Shops that sell furnishings for living rooms, halls and cafés ask for a large skeleton wall clock. It is open-faced, with Roman numerals and the wall showing between them, and has gear wheels on show as ornament. Buyers want it to look like one piece of worked, bright metal with soft edges. They also want to read it across a room and forget about it for a year.

One person hangs it on a single screw that they cannot see while doing so. About once a year the same person lifts it down, changes the cell, sets the time and hangs it back, with no tools to hand. The clock hangs in dry, heated rooms and is dusted with a cloth. It may be tugged or knocked on its rim. The works, the cell and the way it hangs should not catch the eye from the front.

The wall screw and the cell are standard goods, so their sizes are fixed.

| Subject | Target or limit |
|---|---|
| Volume | 1,500 a year |
| Width | 400 to 520 mm |
| Depth from the wall | at most 55 mm |
| Mass with cell | at most 1.7 kg |
| Numeral height | at least 65 mm |
| Wall fixing | one countersunk wood screw, 4 mm shank, 8 mm head |
| Hanging blind | finds the screw from 10 mm to either side |
| Downward pull when hung | 55 N without lasting bend |
| Power | one AA cell (IEC LR6), at least 12 months |
| Cell change and time setting | no tools |
| Works cost | 60 euro, with tooling written off over the first year |

---

**What the wall and the cell ask for**

The clock hangs from one point, so its whole weight ends at one screw. A 55 N pull is nearly four times the weight of a 1.5 kg clock, which covers a tug on the rim. Together with that weight, the screw takes 70 N. The other hard demand is that nothing shows: movement, cell, screw and hanger must all hide in a clock that is mostly holes.

I take 460 mm for the width. An outer ring of 460 outside and 426 inside, and an inner ring of 275 outside and 253 inside, leave numerals 75.5 mm tall. The 36 numeral strokes are the spokes that join the rings, so there is no dial plate behind them.

**One heavy-looking frame that is not heavy**

The soft, solid look wants about 8 mm of thickness. Rings and numerals cover about 52,000 mm², so in aluminium they weigh 52,000 × 8 × 0.00268 = 1.1 kg. In zinc the same shape is 2.7 kg, well over the limit. Thin zinc would pass, but it needs a pressure die 460 mm across. If that die costs 30,000 euro, it adds 20 euro to each of the first 1,500 clocks, a third of the cost aim. Laser-cut steel, 3 mm thick, weighs about 1.2 kg and needs no die, but it has square edges, and its wall feet and gear seats become extra pieces.

I choose sand-cast aluminium A356, polished and nickel plated. Patterns are cheap, and the feet and seats come with the casting. The process asks for a flat back as the parting, 2 degrees of draft, rounded corners and room for sand between the strokes. Holes are drilled in a jig.

**Gears that stand still**

The gears are ornament. Turning ones would need cut teeth, bearings and true centre distances, which as-cast pieces do not give. So three fixed gears, cast like the frame and 5.5 mm thick, stand 120 degrees apart between the inner ring and a centre disc.

The two lower gears lie 4 mm above the frame's back. Their hubs rest on a 12 mm wide crossbar and their rims on ledges inside the ring. The right gear, 96 mm across, reaches over the ring, so I sink it in a recess there. It also comes close to the movement's corner, so it has only 16 of its 20 teeth. The top gear laps behind the ring, where it can carry the hanger.

One headed stud serves six places: three gear hubs and three lugs on the frame, where it is ornament. Grips are 7, 8 and 9.5 mm. A 16 mm shank takes them all, and 9,000 a year of one piece suits cold heading in steel.

**Hiding the works**

A bought quartz movement, 56 × 56 × 17 mm, takes the AA cell in a snap-in bay and has a thumb wheel for setting. Its corners reach 37 mm from the centre. The disc, 1.5 mm aluminium sheet and 150 mm across, covers it with room left for the hanger's fork. The movement's bush passes through an 8.5 mm hole and clamps the disc against a rubber washer. Three M3 screws hold the disc to the gears and line them up.

**Finding a screw you cannot see**

A keyhole in the outer rim is the obvious hanger. But the frame's back stands 18.5 mm off the wall, so the screw would have to stick out that far and would show from the side. Instead a steel hanger, 1.5 mm thick, is fixed behind the top gear and steps back towards the wall. It ends in a fork behind the disc. The fork's mouth is a V 36 mm wide that leads into a 5 mm slot, and it catches the screw from about 15 mm to either side. The slot sits 2.8 mm left of the centreline, straight above the centre of mass, because the left-hand numerals are heavier.

The depths are tight. The fork lies 2 to 3.5 mm off the wall. The screw's head must stand 7 to 8 mm out, so that its cone starts at 5 mm or more. The movement's back is at 9.5 mm and its thumb wheel at 8.5, which leaves a nominal 0.5 mm over the head. The castings' scatter can use that up, so the stack must be worked out before release, and the feet made taller if the two can touch.

At 70 N the fork pulls 9.5 mm behind the hanger's upper leg, giving 665 N mm. The clock's overhang, about 7 N outwards on an 18 mm lever, adds 126. At the screw hole the leg is 12.6 mm wide, with a section modulus of 12.6 × 1.5² / 6 = 4.7 mm³, so the stress is about 170 MPa. Mild steel S235 yields at 235.

The same pull pries the top gear off the ring. It acts 15.75 mm behind the joint, and the two M3 screws sit only 4.5 mm from the gear's upper edge. With the overhang's 7 N on an 80 mm lever, that makes (70 × 15.75 + 7 × 80) / (2 × 4.5), or about 185 N a screw, which is small for an M3 with 4 mm of thread: 185 / (π × 3 × 4 / 2) is 10 MPa of shear, and A356 yields at about 80 even as cast.

**Long hands on a small motor**

The minute hand reaches 207 mm, just short of the rim at 213. The hour hand stops at 159, in the lower part of the numerals. In 0.6 mm aluminium the minute hand's weight moment is about 2.1 N mm; in steel it would be about 6. I specify a high-torque movement that drives 7 N mm, which would leave steel almost no reserve, so aluminium it is. A pressed ridge 1.5 mm high stiffens each blade. Both hands are laser cut, then formed in a press, and painted black.

The minute hand sits on two flats under a nut. The hour hand grips a 5 mm acetal pipe with four folded leaves on a 4.94 mm bore. They squeeze the pipe by a nominal 0.03 mm a side, less than the 0.05 mm it has around the minute shaft, so it does not bind there as long as the bore is held within 0.02 mm. The hour hand clears the bush by 1.8 mm and the minute hand by 2.4.

**Putting it together**

The top gear is screwed to the frame from behind. The lower gears, six studs and the disc go on from the front, and the disc screws line up the gears before five of the stud nuts are tightened. A slot in each stud's tail holds it meanwhile. Then come the movement with its washers and nut, the hanger with the top stud's nut and its own screw, the rubber pads, the hands and the cell.

**Check against the brief**

- Width: met, 460 mm in a range of 400 to 520.
- Depth: met, 50 mm from wall to hand nut, with 55 allowed.
- Mass: met by estimate, about 1.5 kg against 1.7; to be weighed on the first castings.
- Numerals: met, 75.5 mm where 65 is asked.
- Wall screw: met, the 4 mm shank runs in a 5 mm slot.
- Hanging blind: met sideways, about 15 mm to either side for the 10 asked; open in depth, until the room over the screw's head is settled.
- 55 N: hanger and lap screws hold by calculation; the whole path through the castings is to be tested.
- Knock on the rim: not shown; to be tried on the first clocks, and the slot deepened if the fork jumps off.
- Cell life: to be tested; the 12 months must first be worked out from the movement's current.
- No tools: met. The cell snaps out at a finger notch, and the thumb wheel sets the time.
- Works and hanging out of sight from the front: not yet met, for a sliver of the hanger, about 0.4 mm wide, shows in the top gear's left window. The hanger's upper corner there must be rounded further.
- Cost: not costed, so the 60 euro is open until castings, polishing, plating and bought parts are quoted. Sand casting, one shared stud, laser-cut sheet and a bought movement serve it.

Some weak spots remain open. The owner has to set the screw within a 1 mm band, so the leaflet needs a gauge. The seats stay as cast, and I expect the fork's depth to scatter by about 1.2 mm, to be measured. Nothing draws the clock to the wall: friction on the shank holds it, and if it slides forward it leans by under 1 degree. The whole weight hangs on the top gear and two M3 screws. The crossbar is only 4 mm thick, and the recess leaves 4 mm of ring under the right gear; the stress in both at 55 N has to be calculated, and they must be thickened if it is too high. The hour hand's grip is also still to be tried.

design.py (build123d, millimetres) builds the pieces and their assembly, and ends with product, the parts list, where each made piece names the folder of its shop programs. Its other words: bodies: what moves as one, the first standing still; joins: how the copies of a body hold; joints: a tree, each at 0 in the pose drawn; holds_by: the pair that keeps a setting, or hand, or load; flexible: thin and springy; couples: gears, screws, belts and cables; order: each copy with the way it comes from, and how far; show: about six seconds of the product at work; stands: false if it is held, hung or bolted down; mounted: what a wall, door or bench holds; carries: the load of its use; yearly: how many are made in a year; spec: the ratings, loads, sizes and flows of such a product.

FILE: design.py
"""Skeleton wall clock. Pieces lie as the dial is read: x right, y up, z toward the viewer, z = 0 the frame's back."""
from math import atan2, cos, degrees, radians, sin, tan

from build123d import *


# Frame
CLOCK_R, RIM_IN_R = 230, 213
RING_OUT_R, RING_IN_R = 137.5, 126.5
FRAME_T, DRAFT = 8, 2
FRAME_EDGE, WINDOW_CORNER = 1.5, 2
FOOT_RATIO = 0.88  # the letters of a numeral draw together toward the centre
STROKES = {"I": [(0, 0, 7)], "V": [(-12, -2, 8.5), (12, 2.5, 6.5)], "X": [(-13.5, 11.5, 7), (13.5, -11.5, 6.5)]}  # head, foot, width
# Each numeral's letters, and their places across its hour line
NUMERALS = [("I", [0]), ("II", [-7, 7]), ("III", [-16, 0, 16]), ("IIII", [-22.5, -7.5, 7.5, 22.5]),
            ("V", [0]), ("VI", [-8, 20]), ("VII", [-14.5, 10.5, 26]), ("VIII", [-22, 4, 20, 36]),
            ("IX", [-20, 7]), ("X", [0]), ("XI", [-7, 20]), ("XII", [-14, 13, 28])]
LUG_ANGLE, LUG_R, LUG_ROUND, LUG_REACH, LUG_BLEND = 47.5, 128, 11, 119, 20
LOW_LUG_R, LOW_LUG_W, LOW_LUG_TOP, LOW_LUG_BLEND = 119, 50, 106, 10
STRUT_W = 10
SEAT_Z, SEAT_PLAY, SEAT_CORNER, BAR_W = 4, 2, 0.8, 12
LEFT_LEDGE_W, RIGHT_LEDGE_W, LEDGE_FLARE, LEDGE_R = 28, 60, 12, 131
FOOT_D, FOOT_DRAFT, FOOT_ROOT, PAD_D, PAD_T = 12, 5, 2, 8, 3  # four wall feet behind the rim

# Gears: tip radius, teeth in a full circle, first tooth's angle, teeth cast, tooth width
TOP_TEETH = (51, 24, 135, 19, 6.5)
RIGHT_TEETH = (48, 20, 207, 16, 8)  # no teeth beside the movement
LEFT_TEETH = (39.5, 16, 0, 16, 7)
TOOTH_H, TOOTH_FLANK, GEAR_CORNER, GEAR_EDGE = 4, 20, 1.5, 1
GEAR_T = 5.5
TOP_GEAR_R, LOW_GEAR_R, GEAR_ANGLE = 93, 83.5, 120
TOP_TURN, OVAL_X, OVAL_LEAN, OVAL_W, OVAL_SIDE_R, OVAL_END_R = -10, 24.5, 12, 31, 35, 11
VEE_Y, VEE_ANGLE, VEE_ROOT_R = 11, 34, 5
RIGHT_RIM_R = 38
RIGHT_ROUNDS = [((32.5, 3.5), 15.5), ((13.5, -22), 12), ((-24, -36), 23.5)]
RIGHT_WINDOW = [(-8, 15), (14.5, 15), (38, 35), (-8, 45)]
LEFT_RIM_R, LEFT_HUB_R, SPOKES, SPOKE_W, FIRST_SPOKE = 28.5, 13.5, 5, 4.5, 54
LAP_START_R, LAP_R, LAP_END_R, LAP_ANGLE = 128, 132, 136.5, 9
LAP_THREAD, LAP_HOLE, LAP_WASHER_T, POST_D = 5.3, 6.1, 0.5, 9.5

# Disc, studs and hanger
DISC_R, DISC_SCREW_R = 75, 70
DISC_T, DISC_HOLE = 1.5, 8.5
DOME_D = 15
DOME_H, DOME_RIM, STUD_L, STUD_TIP, STUD_PLAIN = 5, 1, 16, 0.5, 4
DRIVE_W, DRIVE_DEPTH = 0.8, 1.6  # a driver holds a stud by this slot in its tail while its nut is turned
M3, M3_CORE, M3_CLEAR, M3_THREAD = 3, 2.5, 3.4, 6
M5, M5_CLEAR, M5_PITCH = 5, 5.5, 0.8
DEPTH = 50
HANGER_W, HANGER_FOOT_W, HANGER_T, HANGER_BEND, HANGER_CORNER = 36, 16, 1.5, 1.5, 1.5
HANGER_TOP, HANGER_SHOULDER, HANGER_STEP, HANGER_GAP = 101, 66, 61, 2  # the gap to the wall takes up the castings' scatter
SLOT_X = -2.8  # plumb over the centre of mass, which the heavier numerals draw to the left
SLOT_W, SLOT_Y, THROAT_Y, MOUTH_ANGLE = 5, 52, 45, 35  # the slot opens downward in a V as wide as the hanger
WALL_SCREW_D, WALL_SCREW_L, WALL_SCREW_HEAD = 4, 35, 2
WALL_SCREW_OUT = 7.5  # wall to the top of its head, 7 to 8: the slot rides on the shank, clear of the head's cone

# Quartz movement, heights from the front of its case: bush M8 x 0.75, hour pipe 5, minute shaft M4 x 0.5 with flats of 3
CASE_W, CASE_T, CASE_CORNER = 56, 17, 6
BUSH_D, BUSH_L, PIPE_D, PIPE_L, SHAFT_D, SHAFT_FLATS, SHAFT_SEAT, SHAFT_L = 8, 11, 5, 15, 4, 3, 17.4, 22
SHOULDER_D, SHOULDER_L, RUN_PLAY = 4.7, 1.5, 0.1
PIPE_BODY_D, HOUR_SEAT = 6, 13  # the hour hand stops on this step of the pipe
CELL_D, CELL_L, CELL_Y, CELL_Z = 14.3, 50.3, -17, -9  # IEC LR6
BAY_D, BAY_L, BAY_LIP, FINGER_W = 14.6, 53, 0.3, 16
CONTACT_L, CONTACT_W, CONTACT_T, CONTACT_SQUEEZE = 12, 4, 0.2, 0.6  # they press a cell as short as 49.2
MODULE, WHEEL_T, HOUR_LEVEL, MINUTE_LEVEL, ARBOR_D = 0.4, 1.5, -3, -4.6, 2  # motion work
CENTRE_PINION, IDLER_WHEEL, IDLER_PINION, HOUR_WHEEL, SET_PINION = 15, 45, 12, 48, 15  # teeth, 12 : 1 in all
SET_ANGLE, THUMB_D, THUMB_T = 88, 12, 3
CUSHION_D, CUSHION_T, WASHER_T, BUSH_NUT_FLATS, BUSH_NUT_T = 20, 1.5, 1.6, 11, 2.5
HAND_NUT_D, PIN_HOLE = 7, 1.2
HAND_NUT_T, HAND_NUT_THREAD, FLUTES, FLUTE_D = 5.5, 4.6, 24, 0.4

# Hands: outlines as (along, half width)
HAND_T, KEY_PLAY = 0.6, 0.08  # the minute hand's slot is punched, and the paint takes up half its play
HUB_R, TIP_R, MINUTE_L, HOUR_L = 10.5, 1.25, 207, 159
MINUTE_BLADE = [(9, 3), (85, 5.25), (170, 2.5)]
TAIL_L, TAIL_W, TAIL_R = 61, 6.5, 9
HOUR_LEAF = [(9, 2.8), (45, 7.2), (78, 1.8)]
HOUR_SPADE = [(90.5, 1.5), (95, 7), (102, 7.2)]
HOUR_FLANK = [(113, 3.5), (128, 1.7)]
CREASE_W, CREASE_H, CREASE_CREST = 11, 1.5, 0.5  # a ridge stiffens each blade
COLLAR_BORE = PIPE_D - 0.06  # bare of paint; tight by less than the pipe's running play, so that it cannot close the pipe onto the shaft
COLLAR_H, COLLAR_BEND = 2.2, 0.6  # drawn from the hour hand's hub; its bell mouth leads it onto the pipe
LEAF_W, LEAF_ROOT_R = 2, 4  # the collar is slit into four leaves that spring onto the pipe
MINUTE_ANGLE, HOUR_ANGLE = 60.5, -56

DISC_Z = SEAT_Z + GEAR_T
CASE_Z = DISC_Z - CUSHION_T
HOUR_Z = CASE_Z + PIPE_L - COLLAR_H
MINUTE_Z = CASE_Z + SHAFT_SEAT
WALL_Z = MINUTE_Z + HAND_T + HAND_NUT_T - DEPTH
FOOT_H = -WALL_Z - PAD_T
HANGER_H = -WALL_Z - GEAR_T - HANGER_GAP
HANGER_END = THROAT_Y - (HANGER_W - SLOT_W) / 2 / tan(radians(MOUTH_ANGLE))
ON_BASE = (Align.CENTER, Align.CENTER, Align.MIN)


def polar(r, angle, origin=(0, 0)):
    """The point at r from the dial's centre, clockwise from twelve, seen from origin."""
    return (r * sin(radians(angle)) - origin[0], r * cos(radians(angle)) - origin[1])


TOP_AT, RIGHT_AT, LEFT_AT = polar(TOP_GEAR_R, 0), polar(LOW_GEAR_R, GEAR_ANGLE), polar(LOW_GEAR_R, -GEAR_ANGLE)
IDLER_AT = (MODULE * (CENTRE_PINION + IDLER_WHEEL) / 2, 0)
SET_AT = polar(MODULE * (SET_PINION + IDLER_WHEEL) / 2, 90 - SET_ANGLE, (-IDLER_AT[0], 0))
LUGS = [polar(LUG_R, -LUG_ANGLE), polar(LUG_R, LUG_ANGLE), polar(LOW_LUG_R, 180)]
FEET = [polar((CLOCK_R + RIM_IN_R) / 2, a) for a in range(45, 360, 90)]  # the lower two and the wall screw make a three-point rest
LAP_SCREWS = [polar(LAP_R, a) for a in (-LAP_ANGLE, LAP_ANGLE)]
TOP_LAP_HOLES = [polar(LAP_R, a, TOP_AT) for a in (-LAP_ANGLE, LAP_ANGLE)]
DISC_SCREWS = [polar(DISC_SCREW_R, a) for a in (0, GEAR_ANGLE, -GEAR_ANGLE)]
TOP_TAP, RIGHT_TAP, LEFT_TAP = [(s[0] - g[0], s[1] - g[1]) for s, g in zip(DISC_SCREWS, (TOP_AT, RIGHT_AT, LEFT_AT))]


def corners(sketch):
    """The vertices at which two edges of a sketch meet at an angle."""
    ends = [(e @ t, e % t) for e in sketch.edges() for t in (0, 1)]
    ways = lambda v: [way for at, way in ends if (at - Vector(v)).length < 1e-4]
    return [v for v in sketch.vertices() if len(w := ways(v)) == 2 and abs(w[0].dot(w[1])) < 0.9999]


def cast_plate(sketch, thickness, edge):
    """A sand-cast plate: flat back on the parting, drafted sides, rounded front edges."""
    with BuildPart() as plate:
        extrude(sketch, thickness, dir=(0, 0, 1))
        draft(plate.faces().sort_by(Axis.Z)[1:-1], Plane.XY, DRAFT)
        fillet(plate.faces().sort_by(Axis.Z)[-1].edges(), edge)
    return plate.part


def numeral_windows():
    with BuildSketch() as windows:
        Circle(RIM_IN_R)
        Circle(RING_OUT_R, mode=Mode.SUBTRACT)
        for hour, (letters, places) in enumerate(NUMERALS, 1):
            for letter, place in zip(letters, places):
                for head, foot, width in STROKES[letter]:
                    a, b = Vector(FOOT_RATIO * place + foot, RING_OUT_R), Vector(place + head, RIM_IN_R)
                    with Locations(Rot(Z=-30 * hour) * Pos((a + b) / 2)):
                        Rectangle((b - a).length + 2 * width, width, rotation=(b - a).get_angle(Vector(1, 0)), mode=Mode.SUBTRACT)
        fillet(corners(windows), WINDOW_CORNER)
    return windows.sketch


def centre_window():
    with BuildSketch() as window:
        Circle(RING_IN_R)
        with Locations([polar(LUG_REACH + LUG_ROUND, a) for a in (-LUG_ANGLE, LUG_ANGLE)]):
            Circle(LUG_ROUND, mode=Mode.SUBTRACT)
        fillet(corners(window), LUG_BLEND)
        side = [(LOW_LUG_W / 2, -RING_IN_R), (STRUT_W / 2, -LOW_LUG_TOP), (STRUT_W / 2, LEFT_AT[1] + BAR_W / 4)]
        Polygon((0, -RING_OUT_R), *side, *[(-x, y) for x, y in reversed(side)], align=None, mode=Mode.SUBTRACT)
        fillet([v for v in corners(window) if v.Y < -DISC_R], LOW_LUG_BLEND)
        fillet(corners(window), WINDOW_CORNER)
    return window.sketch


def ledge(angle, width, rim_r):
    """A low shelf inside the ring, on which a gear's rim lies."""
    with BuildSketch() as shelf:
        flare = [(width / 2, LOW_GEAR_R), (width / 2, LUG_REACH), (width / 2 + LEDGE_FLARE, LUG_REACH + LEDGE_FLARE)]
        Polygon(*flare, *[(-x, y) for x, y in reversed(flare)], align=None)
        Circle(LEDGE_R, mode=Mode.INTERSECT)
        with Locations((0, LOW_GEAR_R)):
            Circle(rim_r + GEAR_CORNER, mode=Mode.SUBTRACT)
        fillet(corners(shelf), GEAR_CORNER)
    return cast_plate(Rot(Z=-angle) * shelf.sketch, SEAT_Z, GEAR_EDGE)


def frame_casting():
    windows = numeral_windows() + centre_window()
    with BuildPart() as frame:
        with BuildSketch(mode=Mode.PRIVATE) as dial:
            Circle(CLOCK_R)
            add(windows, mode=Mode.SUBTRACT)
        add(cast_plate(dial.sketch, FRAME_T, FRAME_EDGE))
        with BuildSketch(mode=Mode.PRIVATE) as bar:  # crossbar under the lower gears' hubs
            SlotCenterPoint((0, RIGHT_AT[1]), RIGHT_AT, BAR_W)
        add([cast_plate(bar.sketch, SEAT_Z, GEAR_EDGE), ledge(GEAR_ANGLE, RIGHT_LEDGE_W, RIGHT_RIM_R), ledge(-GEAR_ANGLE, LEFT_LEDGE_W, LEFT_RIM_R)])
        fillet(frame.edges().sort_by_distance((*polar(RING_IN_R, -GEAR_ANGLE), SEAT_Z))[0], WINDOW_CORNER)
        with BuildPart(Plane((*RIGHT_AT, SEAT_Z)), mode=Mode.SUBTRACT) as seat:  # the right gear's teeth lie in a recess of the ring, not on its face
            seat_r = RIGHT_TEETH[0] + SEAT_PLAY
            Cone(seat_r, seat_r + FRAME_T * tan(radians(DRAFT)), FRAME_T, align=ON_BASE)
            fillet(seat.edges().sort_by(Axis.Z)[0], SEAT_CORNER)
        with Locations([(*p, -FOOT_H) for p in FEET]):
            Cone(FOOT_D / 2 - FOOT_H * tan(radians(FOOT_DRAFT)), FOOT_D / 2, FOOT_H, align=ON_BASE)
        fillet(frame.edges(Select.LAST).filter_by(GeomType.CIRCLE).filter_by(lambda e: abs(e.radius - FOOT_D / 2) < 0.01), FOOT_ROOT)
    return frame.part


def make_frame():
    with BuildPart() as frame:
        add(frame_casting())
        with Locations(*LUGS, RIGHT_AT, LEFT_AT):
            Hole(M5_CLEAR / 2)
        with Locations(LAP_SCREWS):  # blind, from behind
            Hole(M3 / 2, LAP_THREAD)
            Hole(M3_CORE / 2, LAP_HOLE)
    return frame.part


def toothed(tip_r, teeth, first, cast, width):
    with BuildSketch() as wheel:
        Circle(tip_r - TOOTH_H)
        lean = TOOTH_H * tan(radians(TOOTH_FLANK))
        side = [(tip_r - 1.5 * TOOTH_H, width / 2 + lean), (tip_r, (width - lean) / 2)]
        with PolarLocations(0, cast, first, 360 * cast / teeth):
            Polygon(*[(x, -y) for x, y in side], *reversed(side), align=None)
    return wheel.sketch


def top_gear_casting():
    with BuildSketch() as oval:
        with Locations((OVAL_SIDE_R - OVAL_W / 2, 0)):
            Circle(OVAL_SIDE_R)
        add(oval.sketch.rotate(Axis.Z, 180), mode=Mode.INTERSECT)
        fillet(corners(oval), OVAL_END_R)
    with BuildSketch() as vee:
        with Locations(Rot(Z=TOP_TURN) * Pos(0, VEE_Y)):
            Polygon((0, 0), polar(TOP_TEETH[0], VEE_ANGLE), polar(TOP_TEETH[0], -VEE_ANGLE), align=None)
        fillet(vee.vertices().sort_by(Axis.Y)[0], VEE_ROOT_R)
        with Locations((0, -TOP_GEAR_R)):
            Circle(LAP_START_R, mode=Mode.INTERSECT)
    with BuildSketch() as face:
        add(toothed(*TOP_TEETH))
        with Locations((0, -TOP_GEAR_R)):  # the rim ends behind the ring
            Circle(LAP_END_R, mode=Mode.INTERSECT)
        with Locations([Rot(Z=TOP_TURN) * Pos(s * OVAL_X, 0) * Rot(Z=s * OVAL_LEAN) for s in (-1, 1)]):
            add(oval.sketch, mode=Mode.SUBTRACT)
        add(vee.sketch, mode=Mode.SUBTRACT)
        fillet(corners(face), GEAR_CORNER)
    with BuildPart() as gear:
        add(cast_plate(face.sketch, GEAR_T, GEAR_EDGE))
        with Locations((*TOP_TAP, GEAR_T)):  # post for the disc
            Cone(POST_D / 2, POST_D / 2 - DISC_Z * tan(radians(DRAFT)), DISC_Z, align=ON_BASE)
        fillet(gear.edges().filter_by(GeomType.CIRCLE).sort_by_distance((*TOP_TAP, GEAR_T))[0], GEAR_CORNER)
    return gear.part


def make_top_gear():
    with BuildPart() as gear:
        add(top_gear_casting())
        Hole(M5_CLEAR / 2)
        with Locations(TOP_LAP_HOLES):
            Hole(M3_CLEAR / 2)
        with Locations((*TOP_TAP, 0), (*TOP_TAP, GEAR_T + DISC_Z)):  # tapped from both ends, for hanger and disc
            Hole(M3_CORE / 2)
            Hole(M3 / 2, M3_THREAD)
    return gear.part


def right_gear_casting():
    with BuildSketch() as windows:
        Polygon(*RIGHT_WINDOW, align=None)
        for centre, r in RIGHT_ROUNDS:
            with Locations(centre):
                Circle(r)
        Circle(RIGHT_RIM_R, mode=Mode.INTERSECT)
    with BuildSketch() as face:
        add(toothed(*RIGHT_TEETH))
        add(windows.sketch, mode=Mode.SUBTRACT)
        fillet(corners(face), GEAR_CORNER)
    return cast_plate(face.sketch, GEAR_T, GEAR_EDGE)


def left_gear_casting():
    with BuildSketch() as windows:
        Circle(LEFT_RIM_R)
        Circle(LEFT_HUB_R, mode=Mode.SUBTRACT)
        with PolarLocations(LEFT_RIM_R, SPOKES, FIRST_SPOKE):
            Rectangle(2 * LEFT_RIM_R, SPOKE_W, mode=Mode.SUBTRACT)
    with BuildSketch() as face:
        add(toothed(*LEFT_TEETH))
        add(windows.faces().sort_by_distance(LEFT_TAP)[1:], mode=Mode.SUBTRACT)  # solid under the disc screw
        fillet(corners(face), GEAR_CORNER)
    return cast_plate(face.sketch, GEAR_T, GEAR_EDGE)


def low_gear(casting, tap):
    with BuildPart() as gear:
        add(casting)
        Hole(M5_CLEAR / 2)
        with Locations(tap):
            Hole(M3 / 2)
    return gear.part


def make_right_gear():
    return low_gear(right_gear_casting(), RIGHT_TAP)


def make_left_gear():
    return low_gear(left_gear_casting(), LEFT_TAP)


def make_disc():
    with BuildPart() as disc:
        with BuildSketch():
            Circle(DISC_R)
            Circle(DISC_HOLE / 2, mode=Mode.SUBTRACT)
            with Locations(DISC_SCREWS):
                Circle(M3_CLEAR / 2, mode=Mode.SUBTRACT)
        extrude(amount=DISC_T)
    return disc.part


def make_dome_stud():
    with BuildPart() as stud:
        with BuildSketch(Plane.XZ):
            with BuildLine():
                Polyline((0, DOME_H), (0, -STUD_L), (M5 / 2 - STUD_TIP, -STUD_L), (M5 / 2, STUD_TIP - STUD_L),
                         (M5 / 2, 0), (DOME_D / 2, 0), (DOME_D / 2, DOME_RIM))
                TangentArc((0, DOME_H), (DOME_D / 2, DOME_RIM), tangent=(1, 0))
            make_face()
        revolve(axis=Axis.Z)
        with Locations((0, 0, -STUD_L)):
            Box(DOME_D, DRIVE_W, DRIVE_DEPTH, align=ON_BASE, mode=Mode.SUBTRACT)
    return stud.part


def hanger_outline(stretch=0):
    """Seen from the front, y being the height above the dial's centre. In the flat the forked leg lies lower by stretch."""
    with BuildSketch() as outline:
        side = [(SLOT_W / 2, SLOT_Y - stretch), (SLOT_W / 2, THROAT_Y - stretch), (HANGER_W / 2, HANGER_END - stretch), (HANGER_W / 2, HANGER_SHOULDER)]
        with Locations((SLOT_X, 0)):
            Polygon(*side, *[(-x, y) for x, y in reversed(side)], align=None)
        with Locations((0, HANGER_STEP)):
            Rectangle(HANGER_FOOT_W, HANGER_TOP - HANGER_STEP, align=(Align.CENTER, Align.MIN))
        for place, d in ((TOP_AT, M5_CLEAR), (DISC_SCREWS[0], M3_CLEAR), ((SLOT_X, SLOT_Y - stretch), SLOT_W)):
            with Locations(place):
                Circle(d / 2, mode=Mode.SUBTRACT)
        fillet(corners(outline), HANGER_CORNER)
    return outline.sketch


def make_hanger():  # z = 0 lies on the top gear's back
    with BuildPart() as hanger:
        with BuildSketch(Plane.YZ):
            with BuildLine():
                near, far = -HANGER_T / 2, HANGER_T / 2 - HANGER_H
                FilletPolyline((HANGER_TOP, near), (HANGER_STEP, near), (HANGER_STEP, far), (HANGER_END, far), radius=HANGER_BEND + HANGER_T / 2)
                offset(amount=HANGER_T / 2)
            make_face()
        extrude(amount=HANGER_W, both=True)
        extrude(hanger_outline(), 2 * HANGER_H, both=True, mode=Mode.INTERSECT)
    return hanger.part


def keyed(play):
    """The section of the minute shaft: round, with two flats."""
    with BuildSketch() as section:
        Circle((SHAFT_D + play) / 2)
        Rectangle(2 * SHAFT_D, SHAFT_FLATS + play, mode=Mode.INTERSECT)
    return section.sketch


def crease(end, lift):
    """One face of a hand's sheet, with all that lies behind it: flat, but for a ridge from the hub to end."""
    with BuildPart() as form:
        with Locations((0, 0, lift)):
            Box(3 * MINUTE_L, 4 * HUB_R, HUB_R, align=(Align.CENTER, Align.CENTER, Align.MAX))
        with BuildSketch(Plane.XY.offset(lift)):
            SlotCenterPoint(((HUB_R + end) / 2, 0), (end, 0), CREASE_W)
        extrude(amount=CREASE_H, taper=degrees(atan2((CREASE_W - CREASE_CREST) / 2, CREASE_H)))
    return form.part


def creased(outline, end):
    with BuildPart() as blade:
        extrude(outline, 2 * CREASE_H, dir=(0, 0, 1))
        add(crease(end, HAND_T), mode=Mode.INTERSECT)
        add(crease(end, 0), mode=Mode.SUBTRACT)
    return blade.part


def minute_outline():
    with BuildSketch() as outline:
        with BuildLine():
            Polyline((0, 0), MINUTE_BLADE[0])
            ThreePointArc(*MINUTE_BLADE)
            Line(MINUTE_BLADE[-1], (MINUTE_L - TIP_R, TIP_R))
            RadiusArc((MINUTE_L - TIP_R, TIP_R), (MINUTE_L, 0), TIP_R)
            mirror(about=Plane.XZ)
        make_face()
        Circle(HUB_R)
        Rectangle(TAIL_L - TAIL_R, TAIL_W, align=(Align.MAX, Align.CENTER))
        with Locations((TAIL_R - TAIL_L, 0)):
            Circle(TAIL_R)
    return outline.sketch


def make_minute_hand():
    with BuildPart() as hand:
        add(creased(minute_outline(), MINUTE_L))
        extrude(keyed(KEY_PLAY), HAND_T, both=True, mode=Mode.SUBTRACT)
    return hand.part


def hour_outline():
    with BuildSketch() as outline:
        with BuildLine():
            Line((0, 0), HOUR_LEAF[0])
            ThreePointArc(*HOUR_LEAF)
            Line(HOUR_LEAF[-1], HOUR_SPADE[0])
            ThreePointArc(*HOUR_SPADE)
            ThreePointArc(HOUR_SPADE[-1], *HOUR_FLANK)
            Line(HOUR_FLANK[-1], (HOUR_L - TIP_R, TIP_R))
            RadiusArc((HOUR_L - TIP_R, TIP_R), (HOUR_L, 0), TIP_R)
            mirror(about=Plane.XZ)
        make_face()
        Circle(HUB_R)
    return outline.sketch


def collar(grow):
    """A face of the hour hand's drawn collar, filled: the bore at 0, the outside at the sheet's thickness."""
    with BuildPart() as form:
        with BuildSketch(Plane.XZ) as section:
            r = COLLAR_BORE / 2 + grow
            Polygon((0, -HAND_T), (LEAF_ROOT_R, -HAND_T), (LEAF_ROOT_R, grow), (r, grow), (r, COLLAR_H), (0, COLLAR_H), align=None)
            fillet(section.vertices().sort_by_distance((r, grow))[0], COLLAR_BEND + HAND_T - grow)
        revolve(axis=Axis.Z)
    return form.part


def collar_slits():
    with BuildSketch() as slits:
        Circle(LEAF_ROOT_R)
        with PolarLocations(0, 2, angular_range=180):
            Rectangle(HUB_R, LEAF_W, mode=Mode.SUBTRACT)
    return slits.sketch

def make_hour_hand():
    with BuildPart() as hand:
        add(creased(hour_outline(), HOUR_LEAF[-1][0]))
        add(collar(HAND_T).split(Plane.XY))
        add(collar(0), mode=Mode.SUBTRACT)
        extrude(collar_slits(), COLLAR_H, mode=Mode.SUBTRACT)
    return hand.part


# Bought parts

def rod(d, z0, z1, *places):
    with BuildPart() as rods, Locations([(*p, z0) for p in places or [(0, 0)]]):
        Cylinder(d / 2, z1 - z0, align=ON_BASE)
    return rods.part


def clock_wheel(teeth, z, turn=0):
    r = MODULE * teeth / 2
    side = [(r - 2 * MODULE, 0.7 * MODULE), (r, 0.7 * MODULE), (r + MODULE, 0.25 * MODULE)]
    with BuildPart() as wheel:
        with BuildSketch(Plane.XY.offset(z)):
            Circle(r - 1.25 * MODULE)
            with PolarLocations(0, teeth, turn):
                Polygon(*[(x, -y) for x, y in side], *reversed(side), align=None)
        extrude(amount=WHEEL_T)
    return wheel.part


def make_movement():
    """Case and bush of the bought unit, with room for its motion work. Board, motor, train and clutch stay undrawn."""
    room = (MINUTE_LEVEL - RUN_PLAY, HOUR_LEVEL + WHEEL_T + RUN_PLAY)
    with BuildPart() as case:
        with BuildSketch():
            RectangleRounded(CASE_W, CASE_W, CASE_CORNER)
        extrude(amount=-CASE_T)
        Cylinder(BUSH_D / 2, BUSH_L, align=ON_BASE)
        add([rod(MODULE * (HOUR_WHEEL + 3), *room, (0, 0), IDLER_AT, SET_AT), rod(PIPE_BODY_D + RUN_PLAY, HOUR_LEVEL, BUSH_L),
             rod(SHAFT_D + RUN_PLAY, THUMB_T - CASE_T, HOUR_LEVEL, (0, 0), SET_AT),
             rod(THUMB_D + 1, -CASE_T, THUMB_T - CASE_T, SET_AT)], mode=Mode.SUBTRACT)
        add(rod(ARBOR_D, *room, IDLER_AT))
        with BuildSketch(Plane.YZ):  # cell bay, with lips that the cell snaps past
            SlotCenterPoint((CELL_Y, -CASE_T), (CELL_Y, CELL_Z), CELL_D - 2 * BAY_LIP)
            with Locations((CELL_Y, CELL_Z)):
                Circle(BAY_D / 2)
        extrude(amount=BAY_L / 2, both=True, mode=Mode.SUBTRACT)
        with Locations((0, -CASE_W / 2, -CASE_T)):  # finger notch
            Cylinder(FINGER_W / 2, CELL_D, rotation=(90, 0, 0), mode=Mode.SUBTRACT)
    return case.part


def make_contact():
    """A leaf bent to a shallow V, on the end wall of the cell bay."""
    back = [(BAY_L / 2, CELL_Z - CONTACT_L / 2), (CELL_L / 2 - CONTACT_SQUEEZE + CONTACT_T, CELL_Z), (BAY_L / 2, CELL_Z + CONTACT_L / 2)]
    with BuildPart() as contact:
        with BuildSketch(Plane.XZ):
            Polygon(*[(x - CONTACT_T, z) for x, z in reversed(back)], *back, align=None)
        extrude(amount=CONTACT_W / 2, both=True)
    return contact.part


def make_hour_pipe():
    with BuildPart() as pipe:
        add([clock_wheel(HOUR_WHEEL, HOUR_LEVEL, 180 / HOUR_WHEEL), rod(PIPE_BODY_D, HOUR_LEVEL, HOUR_SEAT), rod(PIPE_D, HOUR_SEAT, PIPE_L)])
        Hole((SHAFT_D + RUN_PLAY) / 2)
    return pipe.part


def make_minute_shaft():
    with BuildPart() as shaft:
        add([clock_wheel(CENTRE_PINION, MINUTE_LEVEL, MINUTE_ANGLE - 90), rod(SHAFT_D, -CASE_T / 2, SHAFT_SEAT),
             rod(SHOULDER_D, SHAFT_SEAT - SHOULDER_L, SHAFT_SEAT)])
        extrude(Pos(0, 0, SHAFT_SEAT) * keyed(0), SHAFT_L - SHAFT_SEAT)
    return shaft.part


def make_idler():
    with BuildPart() as idler:
        add([clock_wheel(IDLER_WHEEL, MINUTE_LEVEL), clock_wheel(IDLER_PINION, HOUR_LEVEL), rod(1.5 * ARBOR_D, MINUTE_LEVEL, HOUR_LEVEL)])
        Hole((ARBOR_D + RUN_PLAY) / 2)
    return idler.part


def make_setting_wheel():
    with BuildPart() as wheel:
        add([clock_wheel(SET_PINION, MINUTE_LEVEL, SET_ANGLE), rod(SHAFT_D, -CASE_T, MINUTE_LEVEL),
             rod(THUMB_D, -CASE_T - 1, THUMB_T - CASE_T - RUN_PLAY)])
        with PolarLocations(THUMB_D / 2, 12):
            Hole(0.6)
    return wheel.part


def make_washer(outside, inside, thickness):
    with BuildPart() as washer:
        Cylinder(outside / 2, thickness, align=ON_BASE)
        Hole(inside / 2)
    return washer.part


def make_hand_nut():
    with BuildPart() as nut:
        Cylinder(HAND_NUT_D / 2, HAND_NUT_T, align=ON_BASE)
        fillet(nut.edges().sort_by(Axis.Z)[-1], HAND_NUT_D / 4)
        Hole(PIN_HOLE / 2)
        with PolarLocations(HAND_NUT_D / 2, FLUTES):  # knurled for the fingers
            Cylinder(FLUTE_D / 2, HAND_NUT_T / 2, align=ON_BASE, mode=Mode.SUBTRACT)
        Cylinder(SHAFT_D / 2, HAND_NUT_THREAD, align=ON_BASE, mode=Mode.SUBTRACT)
    return nut.part


def make_nut(d, flats, thickness):
    with BuildPart() as nut:
        with BuildSketch():
            RegularPolygon(flats / 2, 6, major_radius=False)
            Circle(d / 2, mode=Mode.SUBTRACT)
        extrude(amount=thickness)
    return nut.part


def make_pan_screw(d, length, head_d=5.6, head_h=2.4):
    with BuildPart() as screw:
        Cylinder(head_d / 2, head_h, align=ON_BASE)
        fillet(screw.edges().sort_by(Axis.Z)[-1], 0.6 * head_h)
        Cylinder(d / 2, length, align=(Align.CENTER, Align.CENTER, Align.MAX))
        with Locations((0, 0, head_h)), PolarLocations(0, 2, angular_range=180):
            Box(0.8 * d, 0.2 * d, head_h, mode=Mode.SUBTRACT)
    return screw.part


def make_wall_screw():
    with BuildPart() as screw:
        Cylinder(WALL_SCREW_D / 2, WALL_SCREW_L, align=(Align.CENTER, Align.CENTER, Align.MAX))
        Cone(WALL_SCREW_D / 2, WALL_SCREW_D, WALL_SCREW_HEAD, align=(Align.CENTER, Align.CENTER, Align.MAX))
    return screw.part


def make_pad():
    with BuildPart() as pad:
        Cone(0.42 * PAD_D, PAD_D / 2, PAD_T, align=(Align.CENTER, Align.CENTER, Align.MAX))
    return pad.part


def make_cell():
    with BuildPart() as cell:
        Cylinder(CELL_D / 2, CELL_L - 1.2, align=ON_BASE)
        Cylinder(2.5, CELL_L, align=ON_BASE)
    return cell.part


DIAL = Pos(0, 0, CLOCK_R) * Rot(X=90)


def at(z, place=(0, 0)):
    return DIAL * Pos(*place, z)


if __name__ == "__main__":
    stud, pad, nut = make_dome_stud(), make_pad(), make_nut(M5, 8, 4.7)
    short_screw, lap_screw = make_pan_screw(M3, 6), make_pan_screw(M3, 10)
    minute, hour, behind = Rot(Z=90 - MINUTE_ANGLE), Rot(Z=90 - HOUR_ANGLE), Rot(Y=180)
    assembly = Compound(children=[
        at(0) * make_frame(),  # Frame-1
        at(-GEAR_T, TOP_AT) * make_top_gear(),  # Top gear-1
        at(SEAT_Z, RIGHT_AT) * make_right_gear(),  # Right gear-1
        at(SEAT_Z, LEFT_AT) * make_left_gear(),  # Left gear-1
        *[at(-GEAR_T, p) * behind * make_washer(7, 3.2, LAP_WASHER_T) for p in LAP_SCREWS],  # Gear washer
        *[at(-GEAR_T - LAP_WASHER_T, p) * behind * lap_screw for p in LAP_SCREWS],  # Gear screw
        *[at(z, p) * stud for z, p in ((0, TOP_AT), (DISC_Z, RIGHT_AT), (DISC_Z, LEFT_AT))],  # Dome stud
        *[at(FRAME_T, p) * stud for p in LUGS],  # Dome stud
        *[at(z, p) * behind * nut for z, p in ((-GEAR_T - HANGER_T, TOP_AT), (0, RIGHT_AT), (0, LEFT_AT))],  # Stud nut
        *[at(0, p) * behind * nut for p in LUGS],  # Stud nut
        *[at(-FOOT_H, p) * pad for p in FEET],  # Wall pad
        at(-GEAR_T) * make_hanger(),  # Hanger-1
        at(-GEAR_T - HANGER_T, DISC_SCREWS[0]) * behind * short_screw,  # Hanger screw-1
        at(DISC_Z) * make_disc(),  # Disc-1
        *[at(DISC_Z + DISC_T, p) * short_screw for p in DISC_SCREWS],  # Disc screw
        at(CASE_Z) * make_movement(),  # Movement-1
        at(CASE_Z) * make_hour_pipe(),  # Hour pipe-1
        at(CASE_Z) * minute * make_minute_shaft(),  # Minute shaft-1
        at(CASE_Z, IDLER_AT) * make_idler(),  # Reduction wheel-1
        at(CASE_Z, SET_AT) * make_setting_wheel(),  # Setting wheel-1
        *[at(CASE_Z, (0, CELL_Y)) * Rot(Z=a) * make_contact() for a in (0, 180)],  # Cell contact
        at(CASE_Z + CELL_Z, (-CELL_L / 2, CELL_Y)) * Rot(Y=90) * make_cell(),  # Cell-1
        at(CASE_Z) * make_washer(CUSHION_D, BUSH_D + RUN_PLAY, CUSHION_T),  # Cushion washer-1
        at(DISC_Z + DISC_T) * make_washer(16, 8.4, WASHER_T),  # Front washer-1
        at(DISC_Z + DISC_T + WASHER_T) * make_nut(BUSH_D, BUSH_NUT_FLATS, BUSH_NUT_T),  # Bush nut-1
        at(HOUR_Z) * hour * make_hour_hand(),  # Hour hand-1
        at(MINUTE_Z) * minute * make_minute_hand(),  # Minute hand-1
        at(MINUTE_Z + HAND_T) * make_hand_nut(),  # Hand nut-1
        at(WALL_Z + WALL_SCREW_OUT, (SLOT_X, SLOT_Y + (SLOT_W - WALL_SCREW_D) / 2)) * make_wall_screw(),  # Wall screw-1
    ])

FRONT, BACK, CLOCKWISE, CENTRE = [0, -1, 0], [0, 1, 0], [0, 1, 0], [0, -CASE_Z, CLOCK_R]
# The movement is to drive, and its setting clutch to hold, 7 N mm at the minute shaft: three times the hands' weight moment.
MOVEMENT = "quartz clock movement 56 x 56 x 17, high torque, 1.5 V, with AA cell holder"


def copies(name, *numbers):
    return [f"{name}-{n}" for n in numbers]


def put(names, way):
    return {"put": names, "from": way, "travel": 60}


def thread(male, d, pitch, z0, z1):
    return [{"male": male, "d": d, "pitch": pitch, "from": [0, 0, z0], "to": [0, 0, z1]}]


product = {
    "name": "Skeleton wall clock",
    "yearly": 1500,
    "pieces": {
        "Frame": {"folder": "frame", "material": "aluminium A356", "finish": "nickel"},
        "Top gear": {"folder": "top_gear", "material": "aluminium A356", "finish": "nickel"},
        "Right gear": {"folder": "right_gear", "material": "aluminium A356", "finish": "nickel"},
        "Left gear": {"folder": "left_gear", "material": "aluminium A356", "finish": "nickel"},
        "Disc": {"folder": "disc", "material": "aluminium 5052-H32", "finish": "nickel"},
        "Dome stud": {"folder": "dome_stud", "material": "cold-heading steel C10C", "finish": "nickel", "threads": thread(True, M5, M5_PITCH, -STUD_PLAIN, -STUD_L)},
        "Hanger": {"folder": "hanger", "material": "mild steel S235", "finish": "zinc steel"},
        "Hour hand": {"folder": "hour_hand", "material": "aluminium 5052-H32", "finish": "black paint"},
        "Minute hand": {"folder": "minute_hand", "material": "aluminium 5052-H32", "finish": "black paint"},
        "Movement": {"bought": MOVEMENT, "material": "ABS", "finish": "black plastic", "grams": 32, "threads": thread(True, BUSH_D, 0.75, 0, BUSH_L)},  # its bush is brass
        "Hour pipe": {"bought": MOVEMENT, "material": "acetal (POM)", "finish": "white plastic", "grams": 0.8},
        "Minute shaft": {"bought": MOVEMENT, "material": "brass", "finish": "brass", "grams": 2, "threads": thread(True, SHAFT_D, 0.5, SHAFT_SEAT, SHAFT_L)},
        "Reduction wheel": {"bought": MOVEMENT, "material": "acetal (POM)", "finish": "white plastic", "grams": 0.5},
        "Setting wheel": {"bought": MOVEMENT, "material": "acetal (POM)", "finish": "white plastic", "grams": 0.5},
        "Cell contact": {"bought": MOVEMENT, "material": "spring steel", "finish": "nickel", "grams": 0.08, "flexible": True},
        "Hand nut": {"bought": "clock hand nut M4 x 0.5", "material": "brass", "finish": "brass", "grams": 0.7, "threads": thread(False, SHAFT_D, 0.5, 0, HAND_NUT_THREAD)},
        "Cushion washer": {"bought": "rubber washer 8 x 20 x 1.5", "material": "rubber", "finish": "black rubber", "grams": 0.5},
        "Front washer": {"bought": "ISO7089 M8", "finish": "brass"},
        "Bush nut": {"bought": "clock movement fixing nut M8 x 0.75", "material": "brass", "finish": "brass", "grams": 1.2, "threads": thread(False, BUSH_D, 0.75, 0, BUSH_NUT_T)},
        "Cell": {"bought": "CELL AA"},
        "Stud nut": {"bought": "ISO4032 M5"},
        "Gear washer": {"bought": "ISO7089 M3"},
        "Gear screw": {"bought": "ISO7045 M3x10"},
        "Hanger screw": {"bought": "ISO7045 M3x6"},
        "Disc screw": {"bought": "ISO7045 M3x6", "finish": "nickel"},
        "Wall pad": {"bought": "FOOT 8x3"},
        "Wall screw": {"bought": "WOOD 4x35"},  # its wall plug is left out
    },
    "bodies": {"frame": ["Frame-1"], "minute": ["Minute shaft-1", "Minute hand-1", "Hand nut-1"],
               "hour": ["Hour pipe-1", "Hour hand-1"], "idler": ["Reduction wheel-1"], "setter": ["Setting wheel-1"]},
    "joins": [["Hour hand-1", "Hour pipe-1", "press"], ["Hanger-1", "Wall screw-1", "rests"],
              ["Cell-1", "Movement-1", "snap"],  # the spring contacts hold the cell as much as the bay's lips do
              *[[f"Wall pad-{n}", "Frame-1", "glue"] for n in (1, 2, 3, 4)]],  # self-adhesive
    "joints": [
        {"name": "minute", "type": "hinge", "on": "frame", "moves": "minute", "at": CENTRE, "axis": CLOCKWISE, "holds_by": ["Minute shaft-1", "Movement-1"]},
        {"name": "hour", "type": "hinge", "on": "frame", "moves": "hour", "at": CENTRE, "axis": CLOCKWISE},
        {"name": "reduction", "type": "hinge", "on": "frame", "moves": "idler", "at": list(at(CASE_Z + HOUR_LEVEL, IDLER_AT).position), "axis": CLOCKWISE},
        {"name": "set", "type": "hinge", "on": "frame", "moves": "setter", "at": list(at(CASE_Z - CASE_T / 2, SET_AT).position), "axis": CLOCKWISE},
    ],
    # As the motor runs it. When the time is set, the setting wheel drives these same wheels and the clutch slips
    "couples": [{"follows": "reduction", "drive": "minute", "ratio": -CENTRE_PINION / IDLER_WHEEL, "between": ["Reduction wheel-1", "Minute shaft-1"]},
                {"follows": "hour", "drive": "reduction", "ratio": -IDLER_PINION / HOUR_WHEEL, "between": ["Hour pipe-1", "Reduction wheel-1"]},
                {"follows": "set", "drive": "reduction", "ratio": -IDLER_WHEEL / SET_PINION, "between": ["Setting wheel-1", "Reduction wheel-1"]}],
    "order": [{"put": ["Wall screw-1"]}, {"group": "clock", "steps": [
        {"put": ["Frame-1"]}, put(["Top gear-1"], BACK), put(copies("Gear washer", 1, 2), BACK), put(copies("Gear screw", 1, 2), BACK),
        put(["Right gear-1", "Left gear-1"], FRONT), put(copies("Dome stud", 1, 2, 3, 4, 5, 6), FRONT),
        put(["Disc-1"], FRONT), put(copies("Disc screw", 1, 2, 3), FRONT), put(copies("Stud nut", 2, 3, 4, 5, 6), BACK),  # the disc lines up the lower gears before their nuts go on
        {"group": "movement", "steps": [{"put": ["Movement-1", "Hour pipe-1", "Minute shaft-1", "Reduction wheel-1", "Setting wheel-1", *copies("Cell contact", 1, 2)]}, put(["Cushion washer-1"], FRONT)]},
        put(["@movement"], BACK), put(["Front washer-1"], FRONT), put(["Bush nut-1"], FRONT),
        put(["Hanger-1"], BACK), put(["Stud nut-1", "Hanger screw-1"], BACK), put(copies("Wall pad", 1, 2, 3, 4), BACK),
        put(["Hour hand-1"], FRONT), put(["Minute hand-1"], FRONT), put(["Hand nut-1"], FRONT), put(["Cell-1"], BACK),
    ]}, {"put": ["@clock"], "path": [[0, 0, SLOT_Y - HANGER_END], [0, -60, 0]]}],
    "show": [{"move": {"minute": 1440}, "seconds": 6, "steady": True}],
    "carries": [{"on": ["Frame-1"], "newtons": 55}],
    "stands": False,
    "mounted": ["Wall screw-1"],
    "spec": {"size": [2 * CLOCK_R, None, 2 * CLOCK_R], "grams": 1400, "volts": 1.5},
}
